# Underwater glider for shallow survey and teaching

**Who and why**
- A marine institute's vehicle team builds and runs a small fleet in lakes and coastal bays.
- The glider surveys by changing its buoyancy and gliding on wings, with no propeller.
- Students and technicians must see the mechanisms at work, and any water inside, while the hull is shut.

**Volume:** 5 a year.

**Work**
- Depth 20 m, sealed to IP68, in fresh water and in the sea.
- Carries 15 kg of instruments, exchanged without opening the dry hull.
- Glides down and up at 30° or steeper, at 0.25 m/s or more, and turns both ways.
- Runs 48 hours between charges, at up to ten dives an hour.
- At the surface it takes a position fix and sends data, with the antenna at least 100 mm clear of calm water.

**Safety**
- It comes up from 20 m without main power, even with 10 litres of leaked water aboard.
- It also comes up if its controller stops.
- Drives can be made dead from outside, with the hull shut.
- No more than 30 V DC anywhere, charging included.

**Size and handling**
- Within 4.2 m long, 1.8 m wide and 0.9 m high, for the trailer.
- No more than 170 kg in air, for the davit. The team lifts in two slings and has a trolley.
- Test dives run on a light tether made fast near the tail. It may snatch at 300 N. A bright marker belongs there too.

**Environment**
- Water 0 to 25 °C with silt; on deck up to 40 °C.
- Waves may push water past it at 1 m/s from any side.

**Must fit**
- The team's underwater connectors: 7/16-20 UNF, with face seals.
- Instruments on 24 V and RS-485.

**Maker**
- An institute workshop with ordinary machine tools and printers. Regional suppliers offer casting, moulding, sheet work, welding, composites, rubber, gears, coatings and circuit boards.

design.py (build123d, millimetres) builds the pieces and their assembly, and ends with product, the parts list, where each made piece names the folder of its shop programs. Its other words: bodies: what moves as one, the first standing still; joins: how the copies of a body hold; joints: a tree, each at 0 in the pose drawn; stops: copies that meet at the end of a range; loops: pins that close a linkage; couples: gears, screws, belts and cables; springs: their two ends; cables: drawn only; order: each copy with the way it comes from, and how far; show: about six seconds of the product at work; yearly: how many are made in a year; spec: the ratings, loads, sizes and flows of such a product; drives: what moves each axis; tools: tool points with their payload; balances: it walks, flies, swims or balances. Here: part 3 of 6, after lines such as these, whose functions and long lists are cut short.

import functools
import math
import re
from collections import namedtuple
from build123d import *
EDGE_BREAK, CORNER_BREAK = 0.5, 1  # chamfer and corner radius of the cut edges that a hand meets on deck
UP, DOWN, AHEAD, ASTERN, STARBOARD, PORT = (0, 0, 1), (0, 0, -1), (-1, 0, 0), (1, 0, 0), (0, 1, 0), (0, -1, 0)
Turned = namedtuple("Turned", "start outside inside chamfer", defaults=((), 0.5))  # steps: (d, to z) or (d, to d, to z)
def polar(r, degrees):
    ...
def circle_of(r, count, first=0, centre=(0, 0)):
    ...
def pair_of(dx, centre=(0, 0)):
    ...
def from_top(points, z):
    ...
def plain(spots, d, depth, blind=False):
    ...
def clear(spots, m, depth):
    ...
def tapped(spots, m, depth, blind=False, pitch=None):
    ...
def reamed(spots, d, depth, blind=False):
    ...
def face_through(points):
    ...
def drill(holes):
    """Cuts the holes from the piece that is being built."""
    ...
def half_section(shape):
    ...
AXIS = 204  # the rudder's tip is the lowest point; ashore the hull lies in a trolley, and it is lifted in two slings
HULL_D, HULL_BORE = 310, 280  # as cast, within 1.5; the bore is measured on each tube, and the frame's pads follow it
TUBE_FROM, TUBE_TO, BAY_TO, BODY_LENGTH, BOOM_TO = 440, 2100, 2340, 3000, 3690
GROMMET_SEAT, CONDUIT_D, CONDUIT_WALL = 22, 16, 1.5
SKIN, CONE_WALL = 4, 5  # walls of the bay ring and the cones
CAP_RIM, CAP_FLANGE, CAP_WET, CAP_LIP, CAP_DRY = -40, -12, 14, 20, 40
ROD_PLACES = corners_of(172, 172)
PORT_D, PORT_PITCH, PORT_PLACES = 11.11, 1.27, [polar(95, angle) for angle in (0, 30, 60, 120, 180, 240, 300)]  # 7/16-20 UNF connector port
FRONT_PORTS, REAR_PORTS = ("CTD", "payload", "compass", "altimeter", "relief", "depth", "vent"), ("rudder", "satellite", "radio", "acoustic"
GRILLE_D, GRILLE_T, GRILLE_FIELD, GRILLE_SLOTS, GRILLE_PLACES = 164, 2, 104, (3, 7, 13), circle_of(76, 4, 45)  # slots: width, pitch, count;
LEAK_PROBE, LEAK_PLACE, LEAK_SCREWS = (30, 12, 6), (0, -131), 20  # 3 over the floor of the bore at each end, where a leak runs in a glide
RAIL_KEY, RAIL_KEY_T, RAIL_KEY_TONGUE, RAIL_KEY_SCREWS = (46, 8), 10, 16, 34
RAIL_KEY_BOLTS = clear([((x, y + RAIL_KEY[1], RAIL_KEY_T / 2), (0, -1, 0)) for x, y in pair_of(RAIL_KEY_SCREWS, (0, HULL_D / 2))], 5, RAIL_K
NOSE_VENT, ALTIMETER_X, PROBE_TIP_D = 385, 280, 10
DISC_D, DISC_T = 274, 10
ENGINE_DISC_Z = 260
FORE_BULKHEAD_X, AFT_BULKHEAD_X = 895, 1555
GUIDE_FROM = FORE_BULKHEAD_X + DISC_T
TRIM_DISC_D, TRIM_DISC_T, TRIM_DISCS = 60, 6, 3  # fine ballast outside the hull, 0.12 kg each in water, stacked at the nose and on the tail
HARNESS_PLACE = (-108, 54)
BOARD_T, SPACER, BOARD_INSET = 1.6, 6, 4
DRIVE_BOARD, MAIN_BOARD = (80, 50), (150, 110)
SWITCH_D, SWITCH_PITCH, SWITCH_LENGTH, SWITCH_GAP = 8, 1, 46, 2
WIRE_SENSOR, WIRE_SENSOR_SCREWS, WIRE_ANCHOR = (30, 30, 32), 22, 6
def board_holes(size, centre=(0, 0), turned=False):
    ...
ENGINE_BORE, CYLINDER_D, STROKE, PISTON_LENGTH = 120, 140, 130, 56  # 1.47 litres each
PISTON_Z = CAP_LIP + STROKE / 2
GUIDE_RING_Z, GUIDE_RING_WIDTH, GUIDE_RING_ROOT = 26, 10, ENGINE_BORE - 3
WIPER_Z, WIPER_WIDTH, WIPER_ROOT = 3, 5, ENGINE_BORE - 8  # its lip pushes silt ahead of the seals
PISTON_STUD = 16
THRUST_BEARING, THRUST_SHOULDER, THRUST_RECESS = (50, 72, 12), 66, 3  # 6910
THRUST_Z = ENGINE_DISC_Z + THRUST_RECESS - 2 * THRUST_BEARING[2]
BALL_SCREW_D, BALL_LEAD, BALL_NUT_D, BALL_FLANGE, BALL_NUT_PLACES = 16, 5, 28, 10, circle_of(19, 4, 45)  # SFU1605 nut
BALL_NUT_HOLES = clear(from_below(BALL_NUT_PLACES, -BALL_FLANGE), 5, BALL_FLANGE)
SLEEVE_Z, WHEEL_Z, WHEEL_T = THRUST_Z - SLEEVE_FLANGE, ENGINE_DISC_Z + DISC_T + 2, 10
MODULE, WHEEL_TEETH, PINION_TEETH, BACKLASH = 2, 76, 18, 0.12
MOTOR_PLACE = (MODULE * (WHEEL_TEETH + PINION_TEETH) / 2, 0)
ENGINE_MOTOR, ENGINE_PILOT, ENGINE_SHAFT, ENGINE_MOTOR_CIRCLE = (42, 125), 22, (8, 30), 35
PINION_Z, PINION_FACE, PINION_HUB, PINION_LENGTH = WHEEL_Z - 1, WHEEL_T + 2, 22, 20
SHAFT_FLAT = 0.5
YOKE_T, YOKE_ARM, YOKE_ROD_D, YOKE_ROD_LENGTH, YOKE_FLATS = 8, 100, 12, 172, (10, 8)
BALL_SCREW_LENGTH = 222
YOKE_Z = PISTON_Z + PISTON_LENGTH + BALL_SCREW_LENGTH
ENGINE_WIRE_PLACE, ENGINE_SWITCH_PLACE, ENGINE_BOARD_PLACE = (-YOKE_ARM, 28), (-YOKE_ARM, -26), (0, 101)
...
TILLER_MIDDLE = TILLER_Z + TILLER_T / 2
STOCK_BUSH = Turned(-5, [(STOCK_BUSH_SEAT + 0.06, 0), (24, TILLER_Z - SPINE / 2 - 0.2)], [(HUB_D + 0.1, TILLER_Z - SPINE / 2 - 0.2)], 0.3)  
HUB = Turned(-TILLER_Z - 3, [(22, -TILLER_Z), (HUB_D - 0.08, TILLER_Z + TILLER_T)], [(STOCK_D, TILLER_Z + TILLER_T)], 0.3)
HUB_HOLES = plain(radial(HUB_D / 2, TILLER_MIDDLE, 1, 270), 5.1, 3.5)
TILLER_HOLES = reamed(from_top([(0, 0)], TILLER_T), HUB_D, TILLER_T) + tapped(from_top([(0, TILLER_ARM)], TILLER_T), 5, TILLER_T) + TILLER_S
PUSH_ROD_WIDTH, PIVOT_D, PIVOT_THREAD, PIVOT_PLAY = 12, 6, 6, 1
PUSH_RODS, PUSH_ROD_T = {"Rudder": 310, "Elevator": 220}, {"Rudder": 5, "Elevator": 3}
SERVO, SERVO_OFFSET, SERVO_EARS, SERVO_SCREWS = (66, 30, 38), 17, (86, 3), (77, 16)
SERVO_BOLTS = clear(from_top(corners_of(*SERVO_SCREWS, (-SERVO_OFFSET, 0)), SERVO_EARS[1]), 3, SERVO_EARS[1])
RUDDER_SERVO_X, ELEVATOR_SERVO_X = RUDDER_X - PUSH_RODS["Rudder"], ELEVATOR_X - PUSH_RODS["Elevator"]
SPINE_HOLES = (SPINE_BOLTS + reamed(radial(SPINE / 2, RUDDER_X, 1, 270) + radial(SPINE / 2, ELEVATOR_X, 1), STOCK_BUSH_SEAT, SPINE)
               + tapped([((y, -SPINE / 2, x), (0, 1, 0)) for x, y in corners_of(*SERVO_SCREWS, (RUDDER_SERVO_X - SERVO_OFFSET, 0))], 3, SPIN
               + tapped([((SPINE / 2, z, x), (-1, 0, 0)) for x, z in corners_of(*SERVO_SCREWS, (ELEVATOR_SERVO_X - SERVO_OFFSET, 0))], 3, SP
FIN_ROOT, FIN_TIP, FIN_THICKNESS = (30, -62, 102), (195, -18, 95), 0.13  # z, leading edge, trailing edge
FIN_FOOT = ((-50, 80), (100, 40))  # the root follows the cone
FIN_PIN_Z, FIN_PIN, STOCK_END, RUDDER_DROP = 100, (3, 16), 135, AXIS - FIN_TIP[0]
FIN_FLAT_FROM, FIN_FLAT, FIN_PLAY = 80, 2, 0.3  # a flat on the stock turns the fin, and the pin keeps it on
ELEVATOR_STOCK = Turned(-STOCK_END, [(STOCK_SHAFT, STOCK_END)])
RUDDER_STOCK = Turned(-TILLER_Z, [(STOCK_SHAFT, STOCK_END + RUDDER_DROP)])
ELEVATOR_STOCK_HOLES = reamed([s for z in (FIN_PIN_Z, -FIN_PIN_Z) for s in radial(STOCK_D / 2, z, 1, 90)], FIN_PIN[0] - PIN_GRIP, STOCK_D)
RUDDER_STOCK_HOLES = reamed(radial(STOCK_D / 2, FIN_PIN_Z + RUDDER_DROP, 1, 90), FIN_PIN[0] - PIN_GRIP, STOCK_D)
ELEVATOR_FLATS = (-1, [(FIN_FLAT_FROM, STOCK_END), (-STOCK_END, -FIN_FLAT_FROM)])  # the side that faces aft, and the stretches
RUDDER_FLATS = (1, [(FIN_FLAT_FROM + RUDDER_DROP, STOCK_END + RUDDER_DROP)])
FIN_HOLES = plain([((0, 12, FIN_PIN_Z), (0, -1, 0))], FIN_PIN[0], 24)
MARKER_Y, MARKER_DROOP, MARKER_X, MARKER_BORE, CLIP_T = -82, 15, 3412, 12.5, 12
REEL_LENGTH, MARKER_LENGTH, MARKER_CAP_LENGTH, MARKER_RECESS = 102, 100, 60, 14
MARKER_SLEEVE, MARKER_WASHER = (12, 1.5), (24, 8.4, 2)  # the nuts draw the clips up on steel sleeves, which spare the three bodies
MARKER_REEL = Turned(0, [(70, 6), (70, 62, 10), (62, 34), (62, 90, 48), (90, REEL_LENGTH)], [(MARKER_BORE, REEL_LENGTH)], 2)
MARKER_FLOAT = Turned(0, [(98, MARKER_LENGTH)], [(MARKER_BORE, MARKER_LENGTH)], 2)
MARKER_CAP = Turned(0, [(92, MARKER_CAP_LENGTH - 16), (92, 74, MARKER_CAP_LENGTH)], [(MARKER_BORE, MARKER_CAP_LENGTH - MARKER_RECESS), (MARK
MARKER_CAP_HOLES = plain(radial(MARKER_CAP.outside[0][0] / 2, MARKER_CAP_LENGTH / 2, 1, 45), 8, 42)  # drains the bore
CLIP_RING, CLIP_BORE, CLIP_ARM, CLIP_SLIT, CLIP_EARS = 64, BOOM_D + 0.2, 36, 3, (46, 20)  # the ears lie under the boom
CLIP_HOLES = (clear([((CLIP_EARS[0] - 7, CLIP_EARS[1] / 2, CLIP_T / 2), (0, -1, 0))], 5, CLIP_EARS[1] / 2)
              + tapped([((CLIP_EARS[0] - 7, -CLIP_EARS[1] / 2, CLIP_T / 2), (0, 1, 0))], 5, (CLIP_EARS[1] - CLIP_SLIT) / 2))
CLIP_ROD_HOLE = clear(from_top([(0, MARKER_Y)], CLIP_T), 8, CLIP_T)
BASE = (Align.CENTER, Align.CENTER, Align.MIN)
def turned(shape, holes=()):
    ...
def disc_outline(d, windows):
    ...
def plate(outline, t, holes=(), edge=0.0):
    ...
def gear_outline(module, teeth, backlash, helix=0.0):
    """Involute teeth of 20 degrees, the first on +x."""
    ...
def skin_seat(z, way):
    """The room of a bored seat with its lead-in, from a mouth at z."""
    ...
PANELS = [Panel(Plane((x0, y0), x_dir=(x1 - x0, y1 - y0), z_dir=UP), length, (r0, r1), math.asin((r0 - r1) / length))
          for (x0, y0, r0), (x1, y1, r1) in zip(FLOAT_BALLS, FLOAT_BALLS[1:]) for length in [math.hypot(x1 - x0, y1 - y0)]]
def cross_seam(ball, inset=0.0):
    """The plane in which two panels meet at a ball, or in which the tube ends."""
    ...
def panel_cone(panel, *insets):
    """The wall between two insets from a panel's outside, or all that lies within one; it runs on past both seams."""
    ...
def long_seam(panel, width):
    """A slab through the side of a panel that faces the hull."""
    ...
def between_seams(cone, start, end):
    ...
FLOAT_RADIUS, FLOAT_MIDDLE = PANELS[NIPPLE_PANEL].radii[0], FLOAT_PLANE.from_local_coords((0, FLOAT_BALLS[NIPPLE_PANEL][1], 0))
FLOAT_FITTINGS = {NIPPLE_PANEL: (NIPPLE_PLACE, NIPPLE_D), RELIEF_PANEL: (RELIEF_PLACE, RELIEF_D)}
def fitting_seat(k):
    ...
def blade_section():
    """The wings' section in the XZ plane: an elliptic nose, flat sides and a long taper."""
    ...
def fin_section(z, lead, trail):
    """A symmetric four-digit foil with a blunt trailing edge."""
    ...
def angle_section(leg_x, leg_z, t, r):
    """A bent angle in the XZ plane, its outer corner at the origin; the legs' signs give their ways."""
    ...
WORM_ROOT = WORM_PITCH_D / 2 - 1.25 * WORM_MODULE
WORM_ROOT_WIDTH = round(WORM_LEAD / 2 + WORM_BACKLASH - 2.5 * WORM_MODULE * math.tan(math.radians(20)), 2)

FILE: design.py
def make_worm():
    with BuildPart() as part:
        revolve(half_section(WORM), Axis.Z)
        top = WORM_PITCH_D / 2 + WORM_MODULE + 0.3
        flare = WORM_ROOT_WIDTH / 2 + (top - WORM_ROOT) * math.tan(math.radians(20))
        gap = face_through([(WORM_ROOT, -WORM_ROOT_WIDTH / 2), (top, -flare), (top, flare), (WORM_ROOT, WORM_ROOT_WIDTH / 2)])
        turn = Solid.sweep(gap, Edge.make_helix(WORM_LEAD, WORM_LEAD, WORM_ROOT), is_frenet=True)
        for k in range(-4, 4):
            add(Pos(0, 0, k * WORM_LEAD) * turn, mode=Mode.SUBTRACT)
        drill(WORM_HOLES)
    return part.part


def make_worm_wheel():
    with BuildPart() as part:
        revolve(half_section(WORM_WHEEL), Axis.Z)
        length = WORM_WHEEL_FACE / 2 - WORM_WHEEL.start + 2
        twist = math.degrees(math.tan(math.radians(WORM_ANGLE)) / (WORM_WHEEL_PITCH_D / 2))
        teeth = Pos(0, 0, WORM_WHEEL.start - 1) * Rot(0, 0, twist * (WORM_WHEEL.start - 1)) * gear_outline(WORM_MODULE, WORM_TEETH, WORM_BACKLASH, WORM_ANGLE)
        add(Solid.extrude_linear_with_rotation(teeth, (0, 0, 0), (0, 0, length), twist * length), mode=Mode.INTERSECT)
        drill(WORM_WHEEL_HOLES)
    return part.part


def make_worm_bracket():
    with BuildPart() as part:
        Box(WORM_SPAN, BRACKET_WIDTH, BRACKET_HEIGHT, align=BASE)
        with Locations((0, 0, BRACKET_BASE)):
            Box(WORM_SPAN - 2 * BRACKET_CHEEK, BRACKET_WIDTH, BRACKET_HEIGHT, align=BASE, mode=Mode.SUBTRACT)
        drill(BRACKET_HOLES)
    return part.part


def flange_outline():
    with BuildSketch() as outline:
        RectangleRounded(BRACKET_HEIGHT - 1, BRACKET_WIDTH, 3)
    return outline.sketch


def make_worm_flange():
    return plate(flange_outline(), WORM_FLANGE_T, FLANGE_HOLES)


def make_sensor_plate():
    with BuildPart() as part:
        with BuildSketch() as outline:
            half, neck = WORM_SPAN / 2 + 1, ANGLE_SENSOR[0] / 2 + 2
            Polygon((-neck, -16), (neck, -16), (neck, 12), (half, WORM_Z - 8), (half, WORM_Z + 8), (-half, WORM_Z + 8), (-half, WORM_Z - 8), (-neck, 12), align=None)
            fillet(outline.vertices(), 4)
            Circle(WORM_WHEEL_BORE / 2 + 1, mode=Mode.SUBTRACT)
        extrude(amount=SENSOR_PLATE_T)
        drill(SENSOR_PLATE_BOLTS + SENSOR_BOLTS)
    return part.part


BLOCK_SEAT, BLOCK_PILOT = 2 * LEAD_BEARING[2] + 0.1, 2.5


def make_pitch_block():
    with BuildPart() as part:
        Box(BLOCK_SIDE, BLOCK_SIDE, BLOCK_LENGTH, align=BASE)
        Cylinder(LEAD_BEARING[1] / 2, BLOCK_SEAT, align=BASE, mode=Mode.SUBTRACT)
        with Locations((0, 0, BLOCK_LENGTH - BLOCK_PILOT)):
            Cylinder(NEMA_PILOT / 2 + 0.05, BLOCK_PILOT, align=BASE, mode=Mode.SUBTRACT)
        drill(BLOCK_HOLES)
    return part.part


# ---------------------------------------------------------------- bands, wings and rail

def band_blank():
    with BuildSketch() as outline:
        Circle(BAND_BORE / 2 + BAND_T)
        Rectangle(2 * BAND_PAD, BAND_PAD_WIDTH)
        Rectangle(BAND_PAD_WIDTH, BAND_PAD, align=(Align.CENTER, Align.MIN))
        Rectangle(BAND_GAP + 2 * BAND_EAR[0], BAND_EAR[1], align=(Align.CENTER, Align.MAX))
        fillet([v for v in outline.vertices() if abs(math.hypot(v.X, v.Y) - BAND_BORE / 2 - BAND_T) < 0.01], 7.5)
        fillet([v for v in outline.vertices() if max(abs(v.X), abs(v.Y)) > BAND_PAD - 0.01], CORNER_BREAK)
        Circle(BAND_BORE / 2, mode=Mode.SUBTRACT)
    return outline.sketch


def hull_band(width):
    with BuildPart() as part:
        extrude(band_blank(), width, dir=UP)
        Box(BAND_GAP, BAND_EAR[1] + 1, width, align=(Align.CENTER, Align.MAX, Align.MIN), mode=Mode.SUBTRACT)
        chamfer(part.edges().filter_by(Axis.Z).sort_by_distance((0, -BAND_EAR[1], width / 2))[:2], CORNER_BREAK)
        chamfer(part.edges().filter_by(Plane.XY), EDGE_BREAK)
        drill(band_holes(width))
    return part.part


def make_front_band():
    return hull_band(BANDS[0][1])


def make_rear_band():
    return hull_band(BANDS[1][1])


LINER_ARC = 356


def liner(width):
    with BuildPart() as part:
        revolve(half_section(Turned(0, [(LINER_BORE + 2 * LINER_T, width)], [(LINER_BORE, width)], 0)), Axis.Z, LINER_ARC)
    return part.part


def make_front_liner():
    return liner(BANDS[0][1])


def make_rear_liner():
    return liner(BANDS[1][1])


def strake_outline(side):
    corners = [(STRAKE_FROM, STRAKE_IN), (STRAKE_TO, STRAKE_IN), (STRAKE_TO, STRAKE_BAR), (STRAKE_STEP, STRAKE_BAR), (STRAKE_STEP, STRAKE_OUT), (STRAKE_NOSE, STRAKE_OUT)]
    with BuildSketch() as outline:
        Polygon(*[(x, side * y) for x, y in corners][::side], align=None)
        fillet([v for v in outline.vertices() if v.X > STRAKE_FROM + 1], 8)
        fillet(outline.vertices().sort_by(Axis.X)[0], 3)
    return outline.sketch


def band_notches(side):
    with BuildSketch() as notches:
        for x, width in BANDS[:2]:
            with Locations((x + width / 2, side * (BAND_PAD - 15))):
                RectangleRounded(width + 16, 30, 7.5)
    return notches.sketch


def wing_bracket(side):
    with BuildPart() as part:
        extrude(strake_outline(side), STRAKE_T / 2, both=True)
        chamfer(part.edges().group_by(Axis.Z)[-1], STRAKE_CHAMFER)
        extrude(band_notches(side), STRAKE_T / 2, both=True, mode=Mode.SUBTRACT)
        drill(strake_holes(side))
    return part.part


def make_starboard_bracket():
    return wing_bracket(1)


def make_port_bracket():
    return wing_bracket(-1)


def make_wing():
    with BuildPart() as part:
        extrude(blade_section(), WING_TIP - WING_ROOT, dir=STARBOARD)
        drill(WING_HOLES)
    return part.part


def antenna_recesses():
    """The pocket and the leads' groove as (outline, depth), on the fin's port face."""
    width, depth, start = ANTENNA_GROOVE
    with BuildSketch(Plane((WING_DOWEL_X, ANTENNA_Y, WING_T / 2))) as pocket:
        RectangleRounded(*ANTENNA[:2], 6)
    with BuildSketch(Plane((WING_DOWEL_X, start, WING_T / 2))) as groove:
        RectangleRounded(width, ANTENNA_Y - ANTENNA[1] / 2 - start + width, 3.5, align=(Align.CENTER, Align.MIN))
    return [(pocket.sketch, ANTENNA[2]), (groove.sketch, depth)]


def make_dorsal_fin():
    with BuildPart() as part:
        extrude(blade_section(), BLADE_HEIGHT, dir=STARBOARD)
        for outline, depth in antenna_recesses():
            extrude(outline, depth, dir=DOWN, mode=Mode.SUBTRACT)
        drill(WING_BOLTS + BLADE_TIP_HOLES)
    return part.part


def make_fin_foot():
    with BuildPart() as part:
        with BuildSketch(Plane.YZ):
            Polygon((0, 0), (FOOT[0], 0), (FOOT[0], FOOT_T), (FOOT_T, FOOT_T), (FOOT_T, FOOT[1]), (0, FOOT[1]), align=None)
        extrude(amount=FOOT_LENGTH / 2, both=True)
        drill(FOOT_BOLTS + FOOT_BLADE_BOLTS)
    return part.part


def rail_outline():
    with BuildSketch() as outline:
        with Locations((RAIL_FROM, 0)):
            Rectangle(RAIL_TO - RAIL_FROM, RAIL[0], align=(Align.MIN, Align.CENTER))
        with Locations((RAIL_TO, 0)):
            SlotOverall(2 * (RAIL_TO - FORK_FROM), FORK_WIDTH, mode=Mode.SUBTRACT)
        mouth = [(RAIL_TO - FORK_MOUTH[1], -FORK_WIDTH / 2), (RAIL_TO, -FORK_MOUTH[0] / 2)]
        Polygon(*mouth, *((x, -y) for x, y in mouth[::-1]), align=None, mode=Mode.SUBTRACT)
        fillet(outline.vertices().group_by(Axis.X)[-1], 3)
        fillet([v for v in outline.vertices() if v.X in (RAIL_FROM, mouth[0][0])], CORNER_BREAK)
    return outline.sketch


def make_top_rail():
    return plate(rail_outline(), RAIL[1], RAIL_HOLES, EDGE_BREAK)


def rail_key_outline():
    with BuildSketch() as outline:
        Rectangle(RAIL_KEY[0], HULL_D / 2 + RAIL_KEY[1], align=(Align.CENTER, Align.MIN))
        Rectangle(RAIL_KEY_TONGUE, RAIL_TOP, align=(Align.CENTER, Align.MIN))
        Circle(HULL_D / 2, mode=Mode.SUBTRACT)
        fillet([v for v in outline.vertices() if v.Y > HULL_D / 2], 1.5)
    return outline.sketch


def make_rail_key():
    return plate(rail_key_outline(), RAIL_KEY_T, RAIL_KEY_BOLTS)


def make_nose_post():
    return turned(NOSE_POST, NOSE_POST_HOLES)


def make_payload_plate():
    return plate(disc_outline(PAYLOAD_D, PAYLOAD_WINDOWS), PAYLOAD_T, PAYLOAD_HOLES)


def make_nose_weight():
    return plate(disc_outline(TRIM_DISC_D, []), NOSE_WEIGHT_LENGTH, NOSE_WEIGHT_HOLES)


def make_nose_foam():
    return turned(NOSE_FOAM)


# ---------------------------------------------------------------- float bay

def make_bay_ring():
    with BuildPart() as part:
        extrude(disc_outline(HULL_D, [(0, 0, HULL_D - 2 * SKIN)]), BAY_LENGTH)
        chamfer(part.edges().filter_by(GeomType.CIRCLE).group_by(SortBy.RADIUS)[-1], EDGE_BREAK)
        with BuildSketch(Plane.XY.offset(HATCH[0] - BAY_FROM)):
            Polygon((0, 0), *(polar(HULL_D, 90 + k * HATCH_ANGLE) for k in (-1, 0, 1)), align=None)
        extrude(amount=HATCH[1] - HATCH[0], mode=Mode.SUBTRACT)
        fillet(part.edges().filter_by(lambda edge: edge.length < 2 * SKIN), HATCH_CORNER)
        add([skin_seat(0, 1), skin_seat(BAY_LENGTH, -1)], mode=Mode.SUBTRACT)
        drill(BAY_HOLES)
    return part.part


def make_tail_ring():
    return turned(TAIL_RING, TAIL_RING_HOLES)


def panel_holes(k):
    seats = [Plane(fitting_seat(k))] if k in FLOAT_FITTINGS else []
    return [hole for seat in seats for hole in plain([(tuple(seat.offset(4).origin), tuple(-seat.z_dir))], FLOAT_FITTINGS[k][1], 10)]


def float_panel(k):
    """A length of cone between two cross seams, its edges cut square to the cloth."""
    half = FLOAT_WALL / 2
    middle = between_seams(panel_cone(PANELS[k], half), cross_seam(k, half), cross_seam(k + 1, half)).faces().filter_by(GeomType.PLANE, reverse=True)
    with BuildPart() as part:
        thicken(middle, half, both=True)
        add(Pos(0, 0, -BUTT_GAP / 2) * long_seam(PANELS[k], BUTT_GAP), mode=Mode.SUBTRACT)
        drill(panel_holes(k))
    return part.part


def make_float_panel_a():
    return float_panel(0)


def make_float_panel_b():
    return float_panel(1)


def make_float_panel_c():
    return float_panel(2)


def make_float_panel_d():
    return float_panel(3)


def make_float_panel_e():
    return float_panel(4)


def make_float_panel_f():
    return float_panel(5)


def make_float_panel_g():
    return float_panel(6)


TIP_R = FLOAT_BALLS[0][2] - FLOAT_WALL
TIP_TAPERS = (-PANELS[0].taper, PANELS[-1].taper)


def tip_flank(taper):
    """Where a tip's dome runs into its cone, and where the cone ends, as (r, z) from the ball's centre."""
    start = Vector(polar(TIP_R, math.degrees(taper)))
    return start, start + Vector(polar(TIP_LAP, math.degrees(taper) - 90))


def float_tip(taper):
    """A round-nosed plug; it goes in from the wide end of its panel, and the gas presses it home."""
    start, end = tip_flank(taper)
    with BuildPart() as part:
        with BuildSketch(Plane.XZ):
            with BuildLine():
                RadiusArc((0, TIP_R), start, TIP_R)
                Polyline(start, end, (0, end.Y), (0, TIP_R))
            make_face()
        revolve(axis=Axis.Z)
    return part.part


def make_port_float_tip():
    return float_tip(TIP_TAPERS[0])


def make_starboard_float_tip():
    return float_tip(TIP_TAPERS[1])


def tangent_between(first, second):
    """The straight from one bend of a band to the next. A bend is (centre, radius), the radius negative where the band turns right."""
    span = second[0] - first[0]
    heading = math.degrees(math.atan2(span.Y, span.X) + math.asin((first[1] - second[1]) / span.length))
    return [centre + Vector(polar(radius, heading - 90)) for centre, radius in (first, second)]

# The strap's middle line in x and z: up the tail ring's face, out of the hatch, over the float from astern, and back on top of itself
STRAP_PITCH, STRAP_TURN = STRAP_T + 0.1, STRAP_BEND + STRAP_T / 2
STRAP_ENDS = [Vector(TAIL_RING_X - STRAP_T / 2 - k * STRAP_PITCH, STRAP_SCREW_Z - STRAP_TAIL) for k in (0, 1)]
STRAP_KNEE = Vector(STRAP_ENDS[1].X - STRAP_TURN, STRAP_SCREW_Z + STRAP_TAIL)
STRAP_BENDS = [(STRAP_KNEE, STRAP_TURN + STRAP_PITCH), (Vector(FLOAT_MIDDLE.X, FLOAT_MIDDLE.Z), FLOAT_RADIUS + STRAP_T / 2), (STRAP_KNEE, -STRAP_TURN)]
STRAP_LEAVES, STRAP_ARRIVES = tangent_between(*STRAP_BENDS[1:])
STRAP_WAY = (STRAP_LEAVES - STRAP_ARRIVES).normalized()
STRAP_BENDS.insert(1, (STRAP_KNEE + STRAP_WAY * STRAP_LAP + STRAP_WAY.rotate(Axis.Z, -90) * (2 * STRAP_TURN + STRAP_PITCH), -STRAP_TURN))
STRAP_STOPS = [(STRAP_ENDS[0], 0), *STRAP_BENDS, (STRAP_ENDS[1], 0)]
STRAP_STRAIGHTS = [tangent_between(*pair) for pair in zip(STRAP_STOPS, STRAP_STOPS[1:])]
STRAP_STACK = STRAP_T + STRAP_PITCH
STRAP_HOLES = clear([((TAIL_RING_X - STRAP_STACK, y - STRAP_Y, z), ASTERN) for y, z in STRAP_PLACES], 6, STRAP_STACK)


def make_float_strap():
    with BuildPart() as part:
        with BuildSketch(Plane.XZ):
            with BuildLine():
                runs = [Line(*straight) for straight in STRAP_STRAIGHTS]
                for before, after in zip(runs, runs[1:]):
                    TangentArc(before @ 1, after @ 0, tangent=before % 1)
            trace(line_width=STRAP_T)
        extrude(amount=STRAP_WIDTH / 2, both=True)
        drill(STRAP_HOLES)
    return part.part


def make_strap_clamp():
    with BuildPart() as part:
        with BuildSketch():
            RectangleRounded(*STRAP_CLAMP[:2], 4)
        extrude(amount=STRAP_CLAMP[2])
        drill(STRAP_CLAMP_BOLTS)
    return part.part


def on_cover(along, y):
    """A place on the cover's outside, along its arc from the crown."""
    angle = along / (COVER_R - COVER_T / 2)
    return ((COVER_R * math.sin(angle), y, COVER_R * (math.cos(angle) - 1)), (-math.sin(angle), 0, -math.cos(angle)))


COVER_SNAP_ARC, COVER_NOTCH_ARC = (round(math.radians(angle) * ((HULL_D + COVER_T) / 2 + SNAP_HEIGHT)) for angle in (SNAP_ANGLE, LEAD_OUT_ANGLE))  # shut, its x runs to port and its y aft
COVER_NOTCH_DEPTH = LEAD_OUT_X + COVER_NOTCH / 2 - (BAY_MIDDLE - COVER_WIDTH / 2)
COVER_SNAPS = plain([on_cover(i * COVER_SNAP_ARC, j * SNAP_SPAN / 2) for i in (1, -1) for j in (1, -1)], SNAP_D, COVER_T + 1)
COVER_LANYARD_HOLE = clear([on_cover(0, LANYARD_REACH - COVER_PLACE[1])], 4, COVER_T + 1)


def make_float_cover():
    half = math.degrees(COVER_ARC / 2 / (COVER_R - COVER_T / 2))
    with BuildPart() as part:
        with BuildSketch(Plane.XZ):
            with Locations((0, -COVER_R)):
                Circle(COVER_R)
                Circle(COVER_R - COVER_T, mode=Mode.SUBTRACT)
                Polygon((0, 0), *(polar(2 * COVER_R, 90 + k * half) for k in (-1, 0, 1)), align=None, mode=Mode.INTERSECT)
        extrude(amount=COVER_WIDTH / 2, both=True)
        fillet(part.edges().filter_by(lambda edge: edge.length < 2 * COVER_T), COVER_CORNER)
        mouth, inward = on_cover(COVER_NOTCH_ARC, -COVER_WIDTH / 2)
        with BuildSketch(Plane(mouth, x_dir=STARBOARD, z_dir=inward)):
            SlotOverall(2 * COVER_NOTCH_DEPTH, COVER_NOTCH)
        extrude(amount=2 * COVER_T, mode=Mode.SUBTRACT)
        drill(COVER_SNAPS + COVER_LANYARD_HOLE)
    return part.part


LANYARD_LEGS = (LANYARD_REACH - HULL_D / 2, -COVER_PLACE[2])  # together a quarter of the way round the hull, to the crown of the shut cover
LANYARD_HOLES = clear([((LANYARD_T, 0, LANYARD_LEGS[1]), AHEAD), ((LANYARD_LEGS[0], 0, LANYARD_T), DOWN)], 4, LANYARD_T)


def make_lanyard():
    with BuildPart() as part:
        extrude(angle_section(*(leg + LANYARD_TAIL for leg in LANYARD_LEGS), LANYARD_T, LANYARD_BEND), LANYARD_WIDTH / 2, both=True)
        drill(LANYARD_HOLES)
    return part.part


# ---------------------------------------------------------------- tail

def make_spine_foot():
    return turned(SPINE_FOOT, SPINE_FOOT_HOLES)


SERVO_WINDOW = (SERVO[0] + 1, SERVO[1] + 1, 3.5)


def make_spine():
    with BuildPart() as part:
        with BuildSketch(Plane.XY.offset(SPINE_FROM)):
            Rectangle(SPINE, SPINE)
            Rectangle(SPINE - 2 * SPINE_WALL, SPINE - 2 * SPINE_WALL, mode=Mode.SUBTRACT)
        extrude(amount=SPINE_TO - SPINE_FROM)
        for x, way in ((RUDDER_SERVO_X, (0, -1, 0)), (ELEVATOR_SERVO_X, (1, 0, 0))):
            with BuildSketch(Plane(Vector(way) * SPINE / 2 + (0, 0, x - SERVO_OFFSET), x_dir=UP, z_dir=way)):
                RectangleRounded(*SERVO_WINDOW)
            extrude(amount=-SPINE_WALL, mode=Mode.SUBTRACT)
        drill(SPINE_HOLES)
    return part.part


def make_boom_socket():
    return turned(SOCKET, SOCKET_HOLES)


def make_boom():
    return plate(disc_outline(BOOM_D, [(0, 0, BOOM_BORE)]), BOOM_LENGTH, BOOM_HOLES)


def make_boom_plug():
    return turned(BOOM_PLUG, BOOM_PLUG_HOLES)


def make_boom_cap():
    return turned(BOOM_CAP, BOOM_CAP_HOLES)


def make_stock_bush():
    return turned(STOCK_BUSH)


def make_stock_hub():
    return turned(HUB, HUB_HOLES)


def tiller_outline():
    with BuildSketch() as outline:
        lean = math.degrees(math.asin((TILLER_BOSS - TILLER_END) / 2 / TILLER_ARM))
        Circle(TILLER_BOSS / 2)
        with Locations((0, TILLER_ARM)):
            Circle(TILLER_END / 2)
        (x0, y0), (x1, y1) = polar(TILLER_BOSS / 2, lean), polar(TILLER_END / 2, lean)
        Polygon((x0, y0), (x1, y1 + TILLER_ARM), (-x1, y1 + TILLER_ARM), (-x0, y0), align=None)
    return outline.sketch


def make_tiller():
    return plate(tiller_outline(), TILLER_T, TILLER_HOLES)


def push_rod_outline(name):
    with BuildSketch() as outline:
        SlotCenterToCenter(PUSH_RODS[name], PUSH_ROD_WIDTH)
    return outline.sketch


def push_rod_holes(name):
    return reamed(from_top(pair_of(PUSH_RODS[name]), PUSH_ROD_T[name]), PIVOT_D, PUSH_ROD_T[name])


def make_rudder_rod():
    return plate(push_rod_outline("Rudder"), PUSH_ROD_T["Rudder"], push_rod_holes("Rudder"))


def make_elevator_rod():
    return plate(push_rod_outline("Elevator"), PUSH_ROD_T["Elevator"], push_rod_holes("Elevator"))


def stock(shape, holes, side, stretches):
    with BuildPart() as part:
        revolve(half_section(shape), Axis.Z)
        with Locations((0, STOCK_FLAT - STOCK_D / 2, TILLER_MIDDLE)):
            Box(STOCK_D, STOCK_D, TILLER_T, align=(Align.CENTER, Align.MAX, Align.CENTER), mode=Mode.SUBTRACT)
        for start, end in stretches:
            with Locations((side * (STOCK_D - FIN_FLAT), 0, start)):
                Box(STOCK_D, STOCK_D, end - start, align=BASE, mode=Mode.SUBTRACT)
        drill(holes)
    return part.part


def make_elevator_stock():
    return stock(ELEVATOR_STOCK, ELEVATOR_STOCK_HOLES, *ELEVATOR_FLATS)


def make_rudder_stock():
    return stock(RUDDER_STOCK, RUDDER_STOCK_HOLES, *RUDDER_FLATS)


def make_fin():
    (x0, z0), (x1, z1) = FIN_FOOT
    with BuildPart() as part:
        add(Solid.make_loft([fin_section(*FIN_ROOT), fin_section(*FIN_TIP)], ruled=True))
        split(bisect_by=Plane((x0, 0, z0), z_dir=(z0 - z1, 0, x1 - x0)))
        Cylinder((STOCK_D + FIN_PLAY) / 2, FIN_FLAT_FROM + 1, align=BASE, mode=Mode.SUBTRACT)
        with BuildSketch(Plane.XY.offset(FIN_FLAT_FROM + 1)):
            Circle((STOCK_D + FIN_PLAY) / 2)
            with Locations((STOCK_D - FIN_FLAT + FIN_PLAY / 2, 0)):
                Rectangle(STOCK_D, 2 * STOCK_D, mode=Mode.SUBTRACT)
        extrude(amount=STOCK_END - FIN_FLAT_FROM, mode=Mode.SUBTRACT)
        drill(FIN_HOLES)
    return part.part


def make_marker_reel():
    return turned(MARKER_REEL)


def make_marker_float():
    return turned(MARKER_FLOAT)


def make_marker_cap():
    return turned(MARKER_CAP, MARKER_CAP_HOLES)


def marker_sleeve(length):
    d, wall = MARKER_SLEEVE
    return plate(disc_outline(d, [(0, 0, d - 2 * wall)]), length)


def make_marker_sleeve():
    return marker_sleeve(REEL_LENGTH + MARKER_LENGTH)


def make_marker_cap_sleeve():
    return marker_sleeve(MARKER_CAP_LENGTH - MARKER_RECESS)


def clip_outline():
    with BuildSketch() as outline:
        Circle(CLIP_RING / 2)
        with Locations((0, MARKER_Y / 2)):
            SlotCenterToCenter(-MARKER_Y, CLIP_ARM, rotation=90)
        fillet([v for v in outline.vertices() if abs(abs(v.X) - CLIP_ARM / 2) < 0.01 and v.Y > MARKER_Y / 2], 12)
        Rectangle(*CLIP_EARS, align=(Align.MIN, Align.CENTER))
        fillet([v for v in outline.vertices() if abs(abs(v.Y) - CLIP_EARS[1] / 2) < 0.01], 1.5)
        Circle(CLIP_BORE / 2, mode=Mode.SUBTRACT)
        Rectangle(CLIP_EARS[0], CLIP_SLIT, align=(Align.MIN, Align.CENTER), mode=Mode.SUBTRACT)
    return outline.sketch


def make_marker_clip():
    return plate(clip_outline(), CLIP_T, CLIP_HOLES + CLIP_ROD_HOLE)



SCREWS = {  # A4-70, each with a dry thread-lock patch, unless a lock nut holds it
    "Cap bolt": "ISO4762 M8x40", "Nose cone screw with thread lock": "ISO7380 M5x12", "Bay ring screw": "ISO7380 M5x12", "Tail cone screw with thread lock": "ISO7380 M5x12",
    "Ball nut screw": "ISO4762 M5x20", "Head screw": "ISO4762 M5x65", "Engine motor screw": "ISO10642 M4x16", "Wheel screw": "ISO4762 M5x20",
    "Pinion set screw": "ISO4026 M4x8", "Yoke rod screw": "ISO4762 M6x20", "Wire sensor screw": "ISO4762 M3x16", "Board screw": "ISO4762 M3x12",
    "Weight screw": "ISO4762 M8x25", "Trunnion screw": "ISO10642 M5x16", "Cradle screw": "ISO7380 M6x16", "Terminal screw": "ISO7380 M6x8",
    "Protection screw": "ISO4762 M4x16", "Carriage screw": "ISO4762 M6x25", "Lead nut screw": "ISO4762 M5x25", "Worm bracket screw": "ISO4762 M4x16",
    "Worm flange screw": "ISO4762 M3x10", "Roll motor screw": "ISO10642 M3x10", "Worm set screw": "ISO4026 M4x5", "Sensor screw": "ISO4762 M3x8",
    "Pitch block screw": "ISO4762 M4x20", "Stepper screw": "ISO4762 M4x12", "Reserve pack screw": "ISO4762 M5x90", "Tray screw": "ISO4762 M5x12",
    "Modem screw": "ISO4762 M3x10", "Band clamp screw": "ISO4762 M6x35", "Bracket screw": "ISO4762 M8x25", "Wing bolt": "ISO7380 M8x30",
    "Rail screw": "ISO10642 M8x20", "Rail fitting screw": "ISO7380 M5x12", "Dorsal fin bolt": "ISO7380 M8x25", "Payload plate screw": "ISO7380 M8x20",
    "Nose sensor screw": "ISO4762 M5x12", "Anode screw": "ISO4762 M8x25", "Tail ring screw": "ISO4762 M6x16", "Strap screw": "ISO4762 M6x16",
    "Inflator screw": "ISO4762 M5x16", "Lanyard screw": "ISO7380 M4x8", "Cover screw": "ISO7380 M4x12", "Spine screw": "ISO7380 M5x10", "Servo screw with thread lock": "ISO7380 M3x6",
    "Tiller set screw": "ISO4026 M5x10", "Servo set screw": "ISO4026 M5x8", "Boom screw": "ISO7380 M5x16", "Collar set screw": "ISO4026 M6x8",
    "Coupling set screw": "ISO4026 M4x6", "Clip screw": "ISO4762 M5x20", "Grille screw": "ISO7380 M4x10", "Leak probe screw": "ISO4762 M3x12", "Cell bar screw": "ISO7380 M4x20",
    "Terminal cover screw": "ISO7380 M3x8", "Cord guide screw": "ISO4762 M6x20", "Cord clip screw": "ISO4762 M4x10", "Nose weight screw": "ISO4762 M8x20",
    "Trim disc screw": "ISO7380 M8x30", "Boom cap screw": "ISO7380 M5x12", "Rail key screw": "ISO7380 M5x20", "Fence screw": "ISO4762 M3x20", "Fin beacon screw": "ISO4762 M3x20",
    "Tail panel screw": "ISO7380 M4x16",
}
SOCKET_HEADS = {3: (5.5, 2.5), 4: (7, 3), 5: (8.5, 4), 6: (10, 5), 8: (13, 6)}  # head, key
BUTTON_HEADS = {3: (5.7, 2), 4: (7.6, 2.5), 5: (9.5, 3), 6: (10.5, 4), 8: (14, 5)}
NUTS = {4: (7, 3.2, 5), 8: (13, 6.8, 9.2)}  # flats, hexagon, with the insert


def hexagon(flats, z0, z1):
    return Solid.extrude(Face(Wire.make_polygon([(x, y, z0) for x, y in circle_of(flats / math.sqrt(3), 6)])), (0, 0, z1 - z0))


@functools.cache
def make_screw(designation):
    standard, d, length = re.fullmatch(r"(\w+) M(\d+)x(\d+)", designation).groups()
    d, length = int(d), int(length)
    r, tip = d / 2, 0.12 * d
    head, key = (SOCKET_HEADS if standard == "ISO4762" else BUTTON_HEADS)[d]
    crown, top = {"ISO4762": ([(r, 0), (head / 2, 0), (head / 2, 0.9 * d), (head / 2 - 0.08 * d, d)], d),
                  "ISO7380": ([(r, 0), (head / 2, 0), (head / 2, 0.08 * d), (0.45 * head, 0.22 * d), (0.36 * head, 0.41 * d), (0.22 * head, 0.55 * d)], 0.55 * d),
                  "ISO10642": ([(r, -0.62 * d), (1.12 * d, 0)], 0), "ISO4026": ([(r, 0)], 0)}[standard]
    with BuildPart() as part:
        revolve(face_through([(0, -length), (r - tip, -length), (r, tip - length), *crown, (0, top)]), Axis.Z)
        add(hexagon(d / 2 if standard == "ISO4026" else key, top - 0.4 * d, top), mode=Mode.SUBTRACT)
    return part.part


def make_lock_nut(d):
    flats, height, overall = NUTS[d]
    with BuildPart() as part:
        add(hexagon(flats, 0, height))
        Cylinder(0.46 * flats, overall, align=BASE)
        Cylinder(d / 2, overall, align=BASE, mode=Mode.SUBTRACT)
    return part.part


def ring(d, bore, length, edge=0.0, holes=()):
    return turned(Turned(0, [(d, length)], [(bore, length)], edge), holes)


def race(bearing):
    """Where a bearing's inner ring ends; the balls count with the outer ring."""
    return round(bearing[0] + 0.32 * (bearing[1] - bearing[0]), 1)


def make_inner_ring(bearing):
    return ring(race(bearing), bearing[0], bearing[2], 0.3)


def make_outer_ring(bearing):
    return ring(bearing[1], race(bearing) + 0.1, bearing[2], 0.3)


def make_o_ring(bore, cord):
    with BuildPart() as part:
        Torus((bore + cord) / 2, cord / 2)
    return part.part


def make_dowel(d, length):
    return turned(Turned(0, [(d, length)], chamfer=0.1 * d))


def box_unit(size, holes=(), corner=3):
    with BuildPart() as part:
        with BuildSketch():
            RectangleRounded(size[0], size[1], corner)
        extrude(amount=size[2])
        if holes:
            drill(holes)
    return part.part


def hex_unit(shape, flats, z0, z1):
    with BuildPart() as part:
        add(hexagon(flats, z0, z1))
        if shape.inside:
            Cylinder(shape.inside[0][0] / 2, 200, mode=Mode.SUBTRACT)
        revolve(half_section(shape), Axis.Z)
    return part.part


def motor_holes(circle, m, count, first):
    return tapped(from_top(circle_of(circle / 2, count, first), 0), m, 7)


ENGINE_MOTOR_HOLES, ROLL_MOTOR_HOLES = motor_holes(ENGINE_MOTOR_CIRCLE, 4, 4, 45), motor_holes(ROLL_MOTOR_CIRCLE, 3, 2, 0)


def make_gearmotor(size, pilot, shaft, holes):
    """Gearbox, motor and encoder cap; z = 0 is the face that it is screwed on by."""
    d, length = size
    return turned(Turned(-length, [(d - 4, -0.8 * length), (d - 2, -0.35 * length), (d, 0), (pilot - 0.04, 2)], [(0, -12), (shaft[0] + 0.04, 2)]), holes)


def make_motor_shaft(shaft):
    with BuildPart() as part:
        revolve(half_section(Turned(-11.9, [(shaft[0], shaft[1])], chamfer=0.4)), Axis.Z)
        with Locations((shaft[0] / 2 - SHAFT_FLAT, 0, 6)):
            Box(shaft[0], shaft[0], shaft[1], align=(Align.MIN, Align.CENTER, Align.MIN), mode=Mode.SUBTRACT)
    return part.part


def make_stepper():
    """z = 0 is the NEMA 23 face; the case lies on +z."""
    with BuildPart() as part:
        with BuildSketch():
            RectangleRounded(NEMA - 0.6, NEMA - 0.6, 4)
        extrude(amount=NEMA_LENGTH - 20)
        with Locations(*[(x * 1.1, y * 1.1, NEMA_FLANGE) for x, y in NEMA_PLACES]):
            Box(14, 14, NEMA_LENGTH, align=BASE, mode=Mode.SUBTRACT)
        revolve(half_section(Turned(-1.6, [(NEMA_PILOT, 1), (44, NEMA_LENGTH)])), Axis.Z)
        Cylinder(NEMA_SHAFT[0] / 2 + 0.02, 24, mode=Mode.SUBTRACT)
        drill(STEPPER_HOLES)
    return part.part


def make_ball_screw():
    """z = 0 is the shoulder on the piston."""
    tail = BALL_SCREW_LENGTH + YOKE_T - 0.5
    with BuildPart() as part:
        revolve(half_section(Turned(-PISTON_STUD, [(12, 0), (BALL_SCREW_D, BALL_SCREW_LENGTH), (YOKE_FLATS[0], tail), (8, BALL_SCREW_LENGTH + 20)])), Axis.Z)
        with Locations(*[(0, s * (YOKE_FLATS[1] / 2 + 2), BALL_SCREW_LENGTH) for s in (1, -1)]):
            Box(BALL_SCREW_D, 4, YOKE_T, align=BASE, mode=Mode.SUBTRACT)
    return part.part


def make_ball_nut():
    return turned(Turned(-BALL_FLANGE, [(48, 0), (BALL_NUT_D - 0.03, 32)], [(BALL_SCREW_D + 0.1, 32)]), BALL_NUT_HOLES)


LEAD_JOURNAL = 2 * LEAD_BEARING[2]


def make_lead_screw():
    """z = 0 is the shoulder on its bearings; the thread lies on -z."""
    with BuildPart() as part:
        revolve(half_section(Turned(-LEAD_LENGTH, [(LEAD_D, 0), (LEAD_BEARING[0], COUPLING_Z - 1), (NEMA_SHAFT[0], COUPLING_Z + 11)])), Axis.Z)
        with Locations((0, NEMA_SHAFT[0] / 2 - SHAFT_FLAT, COUPLING_Z + 1)):
            Box(LEAD_D, LEAD_D, COUPLING[1], align=(Align.CENTER, Align.MIN, Align.MIN), mode=Mode.SUBTRACT)
    return part.part


def make_lead_nut():
    return turned(Turned(-LEAD_NUT_FLANGE, [(46, 0), (LEAD_NUT_D, 24)], [(LEAD_D + 0.1, 24)]), LEAD_NUT_HOLES)


def make_bearing_nut():
    return hex_unit(Turned(0, [(16.6, 7)], [(LEAD_BEARING[0], 7)], 0), 17, 1, 7)


def make_switch():
    """z = 0 is the sensing face."""
    return turned(Turned(0, [(SWITCH_D, SWITCH_LENGTH - 6), (6, SWITCH_LENGTH)]))


def make_switch_nut():
    with BuildPart() as part:
        add(hexagon(13, 0, 4))
        Cylinder(SWITCH_D / 2, 4, align=BASE, mode=Mode.SUBTRACT)
    return part.part


def make_grommet():
    """z = 0 is the face of the wall."""
    return turned(Turned(-2, [(GROMMET_SEAT + 6, 0), (GROMMET_SEAT + 0.4, DISC_T)], [(CONDUIT_D - 0.4, DISC_T)]))


def make_wire_anchor():
    return hex_unit(Turned(-6, [(3, 0), (4, WIRE_ANCHOR)], chamfer=0.3), 5.5, 0, 3)


def make_cell():
    with BuildPart() as part:
        with BuildSketch():
            RectangleRounded(CELL[0], CELL[1], 3)
        extrude(amount=CELL[2])
        fillet(part.edges().group_by(Axis.Z)[0], 2)
        with Locations(*[(0, s * TERMINAL_SPAN / 2, CELL[2]) for s in (1, -1)]):
            Cylinder(8, TERMINAL_HEIGHT, align=BASE)
        drill(CELL_HOLES)
    return part.part


LUG_REACH = 24


def make_cable_lug():
    """The barrel points along +y."""
    with BuildPart() as part:
        with BuildSketch():
            Circle(6)
            Rectangle(6, 14, align=(Align.CENTER, Align.MIN))
            Circle(3.2, mode=Mode.SUBTRACT)
        extrude(amount=LINK_T)
        with Locations((0, LUG_REACH - 6, 3)):
            Cylinder(3.2, 12, rotation=(90, 0, 0))
    return part.part


def make_guide_ring():
    with BuildPart() as part:
        revolve(half_section(Turned(0, [(ENGINE_BORE - 0.06, GUIDE_RING_WIDTH - 0.3)], [(GUIDE_RING_ROOT, GUIDE_RING_WIDTH - 0.3)], 0)), Axis.Z, 357)
    return part.part


def make_wiper():
    return turned(Turned(0, [(ENGINE_BORE + 0.4, ENGINE_BORE - 1, 2), (ENGINE_BORE - 1, WIPER_WIDTH - 0.2)], [(WIPER_ROOT, WIPER_WIDTH - 0.2)], 0))


CORD_LENGTH = AFT_BULKHEAD_X - CARRIAGE_TO - 2 * CORD_LIFT


def make_retractile_cord():
    """A left-hand coil that leaves each of its two straight tails square to its axis."""
    steps, ease = round(12 * CORD_TURNS), 6
    rises = [min(k + 0.5, steps - k - 0.5, ease) for k in range(steps)]
    points = [(*polar(CORD_RADIUS, 90 - 30 * k), CORD_LENGTH * sum(rises[:k]) / sum(rises)) for k in range(steps + 1)]
    with BuildPart() as part:
        with BuildLine() as path:
            Line(Vector(points[0]) - (CORD_TAIL, 0), points[0])
            Spline(points, tangents=[(1, 0, 0), (-1, 0, 0)], tangent_scalars=(1, 1))
            Line(points[-1], Vector(points[-1]) - (CORD_TAIL, 0))
        with BuildSketch(Plane(Vector(points[0]) - (CORD_TAIL, 0), z_dir=(1, 0, 0))):
            Circle(CORD_D / 2)
        sweep(path=path.wire())
    return part.part


def make_cord_clip():
    """z = 0 is the face that it is screwed to; the cord runs along x."""
    with BuildPart() as part:
        with BuildSketch(Plane.YZ):
            with Locations((CORD_CLIP_ARM, CORD_LIFT)):
                Circle(CORD_LIFT)
            with Locations((-5, 0)):
                Rectangle(CORD_CLIP_ARM + 5, CORD_CLIP_T, align=Align.MIN)
            with Locations((CORD_CLIP_ARM, CORD_LIFT)):
                Circle(CORD_D / 2 - 0.2, mode=Mode.SUBTRACT)
        extrude(amount=5, both=True)
        drill(CORD_CLIP_BOLT)
    return part.part


def make_port_fitting(d, length):
    """A connector with its plug, a sensor or a valve for a 7/16-20 port, with its own face seal; z = 0 is the cap's wet face."""
    return hex_unit(Turned(-8 - length, [(d, -7), (PORT_D, CAP_DRY - CAP_WET + 14)]), 19, -8, 0)


PROBE_LENGTH = PAYLOAD_X - 30


def make_probe():
    return turned(Turned(0, [PROBE_BASE, (PROBE_D, PROBE_LENGTH), (PROBE_D, PROBE_TIP_D, PROBE_LENGTH + 16), (PROBE_TIP_D, PAYLOAD_X + PROBE_PROUD)], chamfer=2), PROBE_HOLES)


def make_altimeter():
    with BuildPart() as part:
        with Locations((0, 0, ALTIMETER_X - PAYLOAD_X - PAYLOAD_T)):
            Cylinder(ALTIMETER[0] / 2 - 0.5, ALTIMETER[1], rotation=(90, 0, 0))
        Box(20, ALTIMETER_SCREWS + 16, 12, align=BASE)
        drill(ALTIMETER_HOLES)
    return part.part


def make_transducer():
    with BuildPart() as part:
        d, height = TRANSDUCER
        revolve(half_section(Turned(0, [(d, height - 6), (d, d - 12, height)], [(0, height - 3), (d - 28, height)], 0)), Axis.Z)
        with BuildSketch():
            SlotCenterToCenter(TRANSDUCER_SCREWS, 24)
        extrude(amount=TRANSDUCER_EAR)
        with BuildSketch(Plane.XZ):
            with Locations((0, TRANSDUCER_STUB[2])):
                Circle(TRANSDUCER_STUB[0] / 2)
        extrude(amount=TRANSDUCER_STUB[1])
        drill(TRANSDUCER_HOLES)
    return part.part


def make_fin_beacon():
    """z = 0 is the flat that it stands on."""
    d, length = FIN_BEACON
    with BuildPart() as part:
        with Locations((0, 0, FIN_BEACON_HEIGHT - d / 2)):
            Cylinder(d / 2, length, rotation=(0, 90, 0), align=BASE)
        fillet(part.edges().filter_by(GeomType.CIRCLE), d / 3)
        split(bisect_by=Plane.XY)
        drill(FIN_BEACON_BOLTS)
    return part.part


CARTRIDGE_PORT = tapped([((INFLATOR[0] / 2, 0, 36), AHEAD)], 12.7, 14, pitch=1.27)  # 1/2-20 UNF


def make_cartridge():
    d, length = CARTRIDGE
    return turned(Turned(-12, [(12.7, 0), (18, 8), (18, d, 34), (d, length - 12), (d, d - 20, length)]))


def make_servo():
    """z = 0 is the underside of the ears, at the output."""
    with BuildPart() as part:
        with Locations((-SERVO_OFFSET, 0, -SERVO[2])):
            add(box_unit(SERVO, corner=4))
        with Locations((-SERVO_OFFSET, 0, 0)):
            add(box_unit((SERVO_EARS[0], SERVO[1] + 6, SERVO_EARS[1])))
        Cylinder(HUB_D / 2 + 0.02, 16, mode=Mode.SUBTRACT)
        drill(SERVO_BOLTS)
    return part.part


def make_servo_output():
    top = TILLER_Z + TILLER_T - SPINE / 2
    with BuildPart() as part:
        revolve(half_section(Turned(-7.9, [(HUB_D - 0.02, top)])), Axis.Z)
        with Locations((0, STOCK_FLAT - HUB_D / 2, top - TILLER_T)):
            Box(HUB_D, HUB_D, TILLER_T, align=(Align.CENTER, Align.MAX, Align.MIN), mode=Mode.SUBTRACT)
    return part.part


def make_pivot_screw(name):
    shoulder = PUSH_ROD_T[name] + PIVOT_PLAY
    with BuildPart() as part:
        revolve(half_section(Turned(-PIVOT_THREAD, [(5, 0), (PIVOT_D - 0.05, shoulder), (10, shoulder + 2)], chamfer=0.3)), Axis.Z)
        add(hexagon(3, shoulder - 0.5, shoulder + 2), mode=Mode.SUBTRACT)
    return part.part


def make_seam_tape():
    """All the lengths of tape as they lie on the float: one round each cross seam, and one along the side that faces the hull."""
    def tube(inset):
        cones = [between_seams(panel_cone(panel, inset), cross_seam(k, inset), cross_seam(k + 1, inset)) for k, panel in enumerate(PANELS)]
        return cones[0].fuse(*cones[1:])

    with BuildPart() as part:
        add(tube(-TAPE_T))
        add(tube(0), mode=Mode.SUBTRACT)
        for k, panel in enumerate(PANELS):
            start, end = (cross_seam(ball).offset(side * (TAPE_WIDTH / 2 if 0 < ball < len(PANELS) else -1)) for ball, side in ((k, 1), (k + 1, -1)))
            add(between_seams(panel_cone(panel, -2 * TAPE_T), start, end) - long_seam(panel, TAPE_WIDTH), mode=Mode.SUBTRACT)
    return part.part


def make_float_fitting(k, shape):
    """A fitting whose soft flange lies against the inside of panel k; z = 0 is the cloth's outside."""
    width, t = FITTING_FLANGE
    with BuildPart() as part:
        Cylinder(FLOAT_FITTINGS[k][1] / 2 + width, 30)
        add(fitting_seat(k).inverse() * panel_cone(PANELS[k], FLOAT_WALL, FLOAT_WALL + t), mode=Mode.INTERSECT)
        revolve(half_section(shape), Axis.Z)
        if shape.inside:
            Cylinder(shape.inside[0][0] / 2, 30, mode=Mode.SUBTRACT)
    return part.part


def make_edge_trim():
    """z = 0 is the edge that it covers."""
    (back, reach), outer, inner = EDGE_TRIM, HULL_D / 2, HULL_D / 2 - SKIN
    with BuildPart() as part:
        with BuildSketch(Plane.XZ) as section:
            with Locations((inner - EDGE_TRIM_WALL, -back)):
                Rectangle(SKIN + 2 * EDGE_TRIM_WALL, back + reach, align=Align.MIN)
            fillet(section.vertices().group_by(Axis.Y)[0], back)
            with Locations((inner, 0)):
                Rectangle(outer - inner, reach, align=Align.MIN, mode=Mode.SUBTRACT)
        revolve(axis=Axis.Z, revolution_arc=2 * EDGE_TRIM_ANGLE)
    return part.part


def make_snap(wall):
    """Half of a press stud, riveted through a wall; z = 0 is the face that it stands on."""
    return turned(Turned(-wall, [(SNAP_D, 0), (14, 2), (14, 9, 3.5)], chamfer=0.3))

# ---------------------------------------------------------------- places

def spot(x, y=0, z=0):
    """A point given from the nose tip and the hull's axis, above the floor."""
    return [x, y, z + AXIS]


def frame(x, y=0, z=0, along=UP, across=None):
    return Plane(spot(x, y, z), x_dir=across or ASTERN, z_dir=along).location


def aft(x, y=0, z=0):
    """Looking aft: X to starboard, Y up."""
    return frame(x, y, z, ASTERN, STARBOARD)


def forward(x, y=0, z=0):
    """Looking forward: X to port, Y up."""
    return frame(x, y, z, AHEAD, PORT)


def in_holes(places, holes, lift=0.0):
    """Where heads bear: over each hole of each placed piece, lift above its mouth."""
    places = places if isinstance(places, list) else [places]
    rise = lambda h: lift - (h.recess[1] if h.recess else 0.1 if h.sink else 0)
    return [place * Plane(Vector(h.at) - Vector(h.along) * rise(h), z_dir=-Vector(h.along)).location for place in places for h in holes]


def screwed(name, places, holes, lift=0.0):
    return [place * make_screw(SCREWS[name]) for place in in_holes(places, holes, lift)]


def each(places, piece):
    return [place * piece for place in places]


def moved(places, *shifts):
    return [place * shift for place in places for shift in shifts]


FLIP = Rot(0, 180, 0)
ENDS = [aft(TUBE_FROM), forward(TUBE_TO)]
ENGINE_DISCS = moved(ENDS, Pos(0, 0, ENGINE_DISC_Z))
ENGINE_MOTORS = moved(ENGINE_DISCS, Pos(*MOTOR_PLACE))
PINIONS = moved(ENDS, Pos(*MOTOR_PLACE, PINION_Z))
PISTONS, YOKES = moved(ENDS, Pos(0, 0, PISTON_Z)), moved(ENDS, Pos(0, 0, YOKE_Z))
SLEEVES, WHEELS = (moved(ENDS, Pos(0, 0, z) * Rot(0, 0, 180 / WHEEL_TEETH)) for z in (SLEEVE_Z, WHEEL_Z))
THRUST_BEARINGS = moved(ENDS, *(Pos(0, 0, THRUST_Z + k * THRUST_BEARING[2]) for k in (0, 1)))
FORE_BULKHEAD, AFT_BULKHEAD = aft(FORE_BULKHEAD_X), aft(AFT_BULKHEAD_X)
FRONT_PLATE, AFT_PLATE = aft(CARRIAGE_X), aft(CARRIAGE_AFT_X)
CRADLE_PLATES = [aft(CRADLE_X), forward(CRADLE_TO)]
CELL_PLACES = [frame(x, 0, CELL_FLOOR) for x in CELL_STATIONS]
TERMINAL_Z = CELL_FLOOR + CELL[2] + TERMINAL_HEIGHT
CRADLE_MIDDLE, LID = (CRADLE_X + CRADLE_TO) / 2, frame(CRADLE_X + CRADLE_T, 0, LID_Z)
CORD_CLIPS = [aft(CARRIAGE_TO, *CORD_CLIP_PLACES[0]), forward(AFT_BULKHEAD_X, *CORD_CLIP_PLACES[1])]
CORD_ENDS = [(x, CORD_PLACE[0] - CORD_TAIL, CORD_PLACE[1] + s * CORD_RADIUS) for x, s in ((CARRIAGE_TO + CORD_LIFT, 1), (AFT_BULKHEAD_X - CORD_LIFT, -1))]
ROLL_BEARINGS = [aft(CARRIAGE_X + CARRIAGE_T - ROLL_BEARING[2] + 0.1), aft(CARRIAGE_AFT_X - 0.1)]
WORM_BRACKET = aft(CARRIAGE_TO, 0, WORM_Z)
WORM_PLACE = frame(WORM_X, 0, WORM_Z, STARBOARD)
WORM_PHASE = 90  # its thread lies in a gap of the wheel
WORM_FLANGES = [WORM_PLACE * turn * Pos(0, 0, WORM_SPAN / 2) for turn in (Pos(), FLIP)]
WORM_BEARINGS = [WORM_PLACE * turn * Pos(0, 0, WORM_JOURNAL) for turn in (Pos(), FLIP)]
ROLL_MOTOR_PLACE = WORM_FLANGES[0] * Pos(0, 0, WORM_FLANGE_T) * Rot(180, 0, 0)
SENSOR_PLATE = aft(CARRIAGE_TO + BRACKET_HEIGHT)
PITCH_DRIVE = forward(FORE_BULKHEAD_X, *LEAD_PLACE)
LEAD_BEARINGS = [PITCH_DRIVE * Pos(0, 0, k * LEAD_BEARING[2]) for k in (0, 1)]
COLLARS = [aft(COLLAR_X, *p) for p in ROD_PLACES[2:]]
LUGS = [frame(x, -TERMINAL_SPAN / 2, TERMINAL_Z) for x in (CELL_STATIONS[0], CELL_STATIONS[-1])]
SWITCH_NUTS = [*moved(ENGINE_DISCS, Pos(*ENGINE_SWITCH_PLACE, DISC_T)), aft(GUIDE_FROM, *PITCH_SWITCH_PLACE), forward(RESERVE_PLATE_X, *AFT_SWITCH_PLACE), forward(AFT_BULKHEAD_X, *REED_PLACE)]
TRAYS = [frame(AFT_BULKHEAD_X + DISC_T, 0, TRAY_Z), frame(AFT_BULKHEAD_X + DISC_T, 0, -TRAY_Z, DOWN)]
MAIN_BOARD_AT = TRAYS[0] * Pos(*MAIN_BOARD_PLACE, TRAY_T + SPACER)
DRIVE_BOARDS = [*moved(ENGINE_DISCS, Pos(*ENGINE_BOARD_PLACE, -SPACER) * FLIP), FORE_BULKHEAD * Pos(*PITCH_BOARD_PLACE, -SPACER) * Rot(0, 0, -90) * FLIP,
                AFT_PLATE * Pos(*ROLL_BOARD_PLACE, CARRIAGE_T + SPACER) * Rot(0, 0, 90)]
BOARD_SEATS = ([place * Pos(*p) for place in DRIVE_BOARDS for p in board_holes(DRIVE_BOARD)] + [MAIN_BOARD_AT * Pos(*p) for p in board_holes(MAIN_BOARD)])
TRIM = [(1, 1), (1, 2)]  # engine disc and place of each weight: neutral in fresh water and level near mid-stroke; the sea takes one more, and twelve discs
PORTS = {name: end * Pos(*place, CAP_WET) for end, names in zip(ENDS, (FRONT_PORTS, REAR_PORTS)) for name, place in zip(names, PORT_PLACES)}
GRILLES, LEAK_PROBES = moved(ENDS, Pos(0, 0, CAP_WET - GRILLE_T)), moved(ENDS, Pos(*LEAK_PLACE, CAP_DRY))
BAND_PLACES = [aft(x) for x, _ in BANDS]
BRACKET_SEATS = strake_holes(1)[:2] + strake_holes(-1)[:2]
WING_Z = -(STRAKE_T + WING_T) / 2
WINGS = [frame(WING_X, WING_ROOT, WING_Z), frame(WING_X, -WING_ROOT, WING_Z, DOWN)]
RAIL_PLACE, RAIL_KEY_AT = frame(0, 0, BAND_PAD), ENDS[1] * Pos(0, 0, (CAP_FLANGE - RAIL_KEY_T) / 2)
DORSAL_FIN = frame(BLADE_X, 0, RAIL_TOP + BLADE_LIFT, PORT)
FIN_TIP_AT = frame(BLADE_X, 0, RAIL_TOP + BLADE_LIFT + BLADE_HEIGHT)
FEET = [frame(FOOT_X, s * WING_T / 2, RAIL_TOP, UP, (s, 0, 0)) for s in (1, -1)]
PAYLOAD_PLATE, BAY, TAIL_RING_PLACE = aft(PAYLOAD_X), aft(BAY_FROM), aft(TAIL_RING_X)
NOSE_WEIGHTS = [aft(PAYLOAD_X + PAYLOAD_T, *p) for p in NOSE_WEIGHT_PLACES]
TRIM_STACKS = moved(NOSE_WEIGHTS, Pos(0, 0, NOSE_WEIGHT_LENGTH)) + [forward(TAIL_RING_X, *p) for p in TAIL_TRIM_PLACES]
GROMMETS = [*moved(ENGINE_DISCS, *(Pos(*place, DISC_T) * FLIP for place in ENGINE_CABLE_PLACES)), ENGINE_DISCS[1] * Pos(*LOW_CABLE_PLACE, DISC_T) * FLIP,
            forward(GUIDE_FROM, *HARNESS_PLACE), aft(AFT_BULKHEAD_X, *HARNESS_PLACE), *(aft(TAIL_RING_X, *place) for place in TAIL_RING_CABLE_PLACES[:2]), *moved(in_holes(BAY, BAY_LEAD_HOLE), FLIP)]
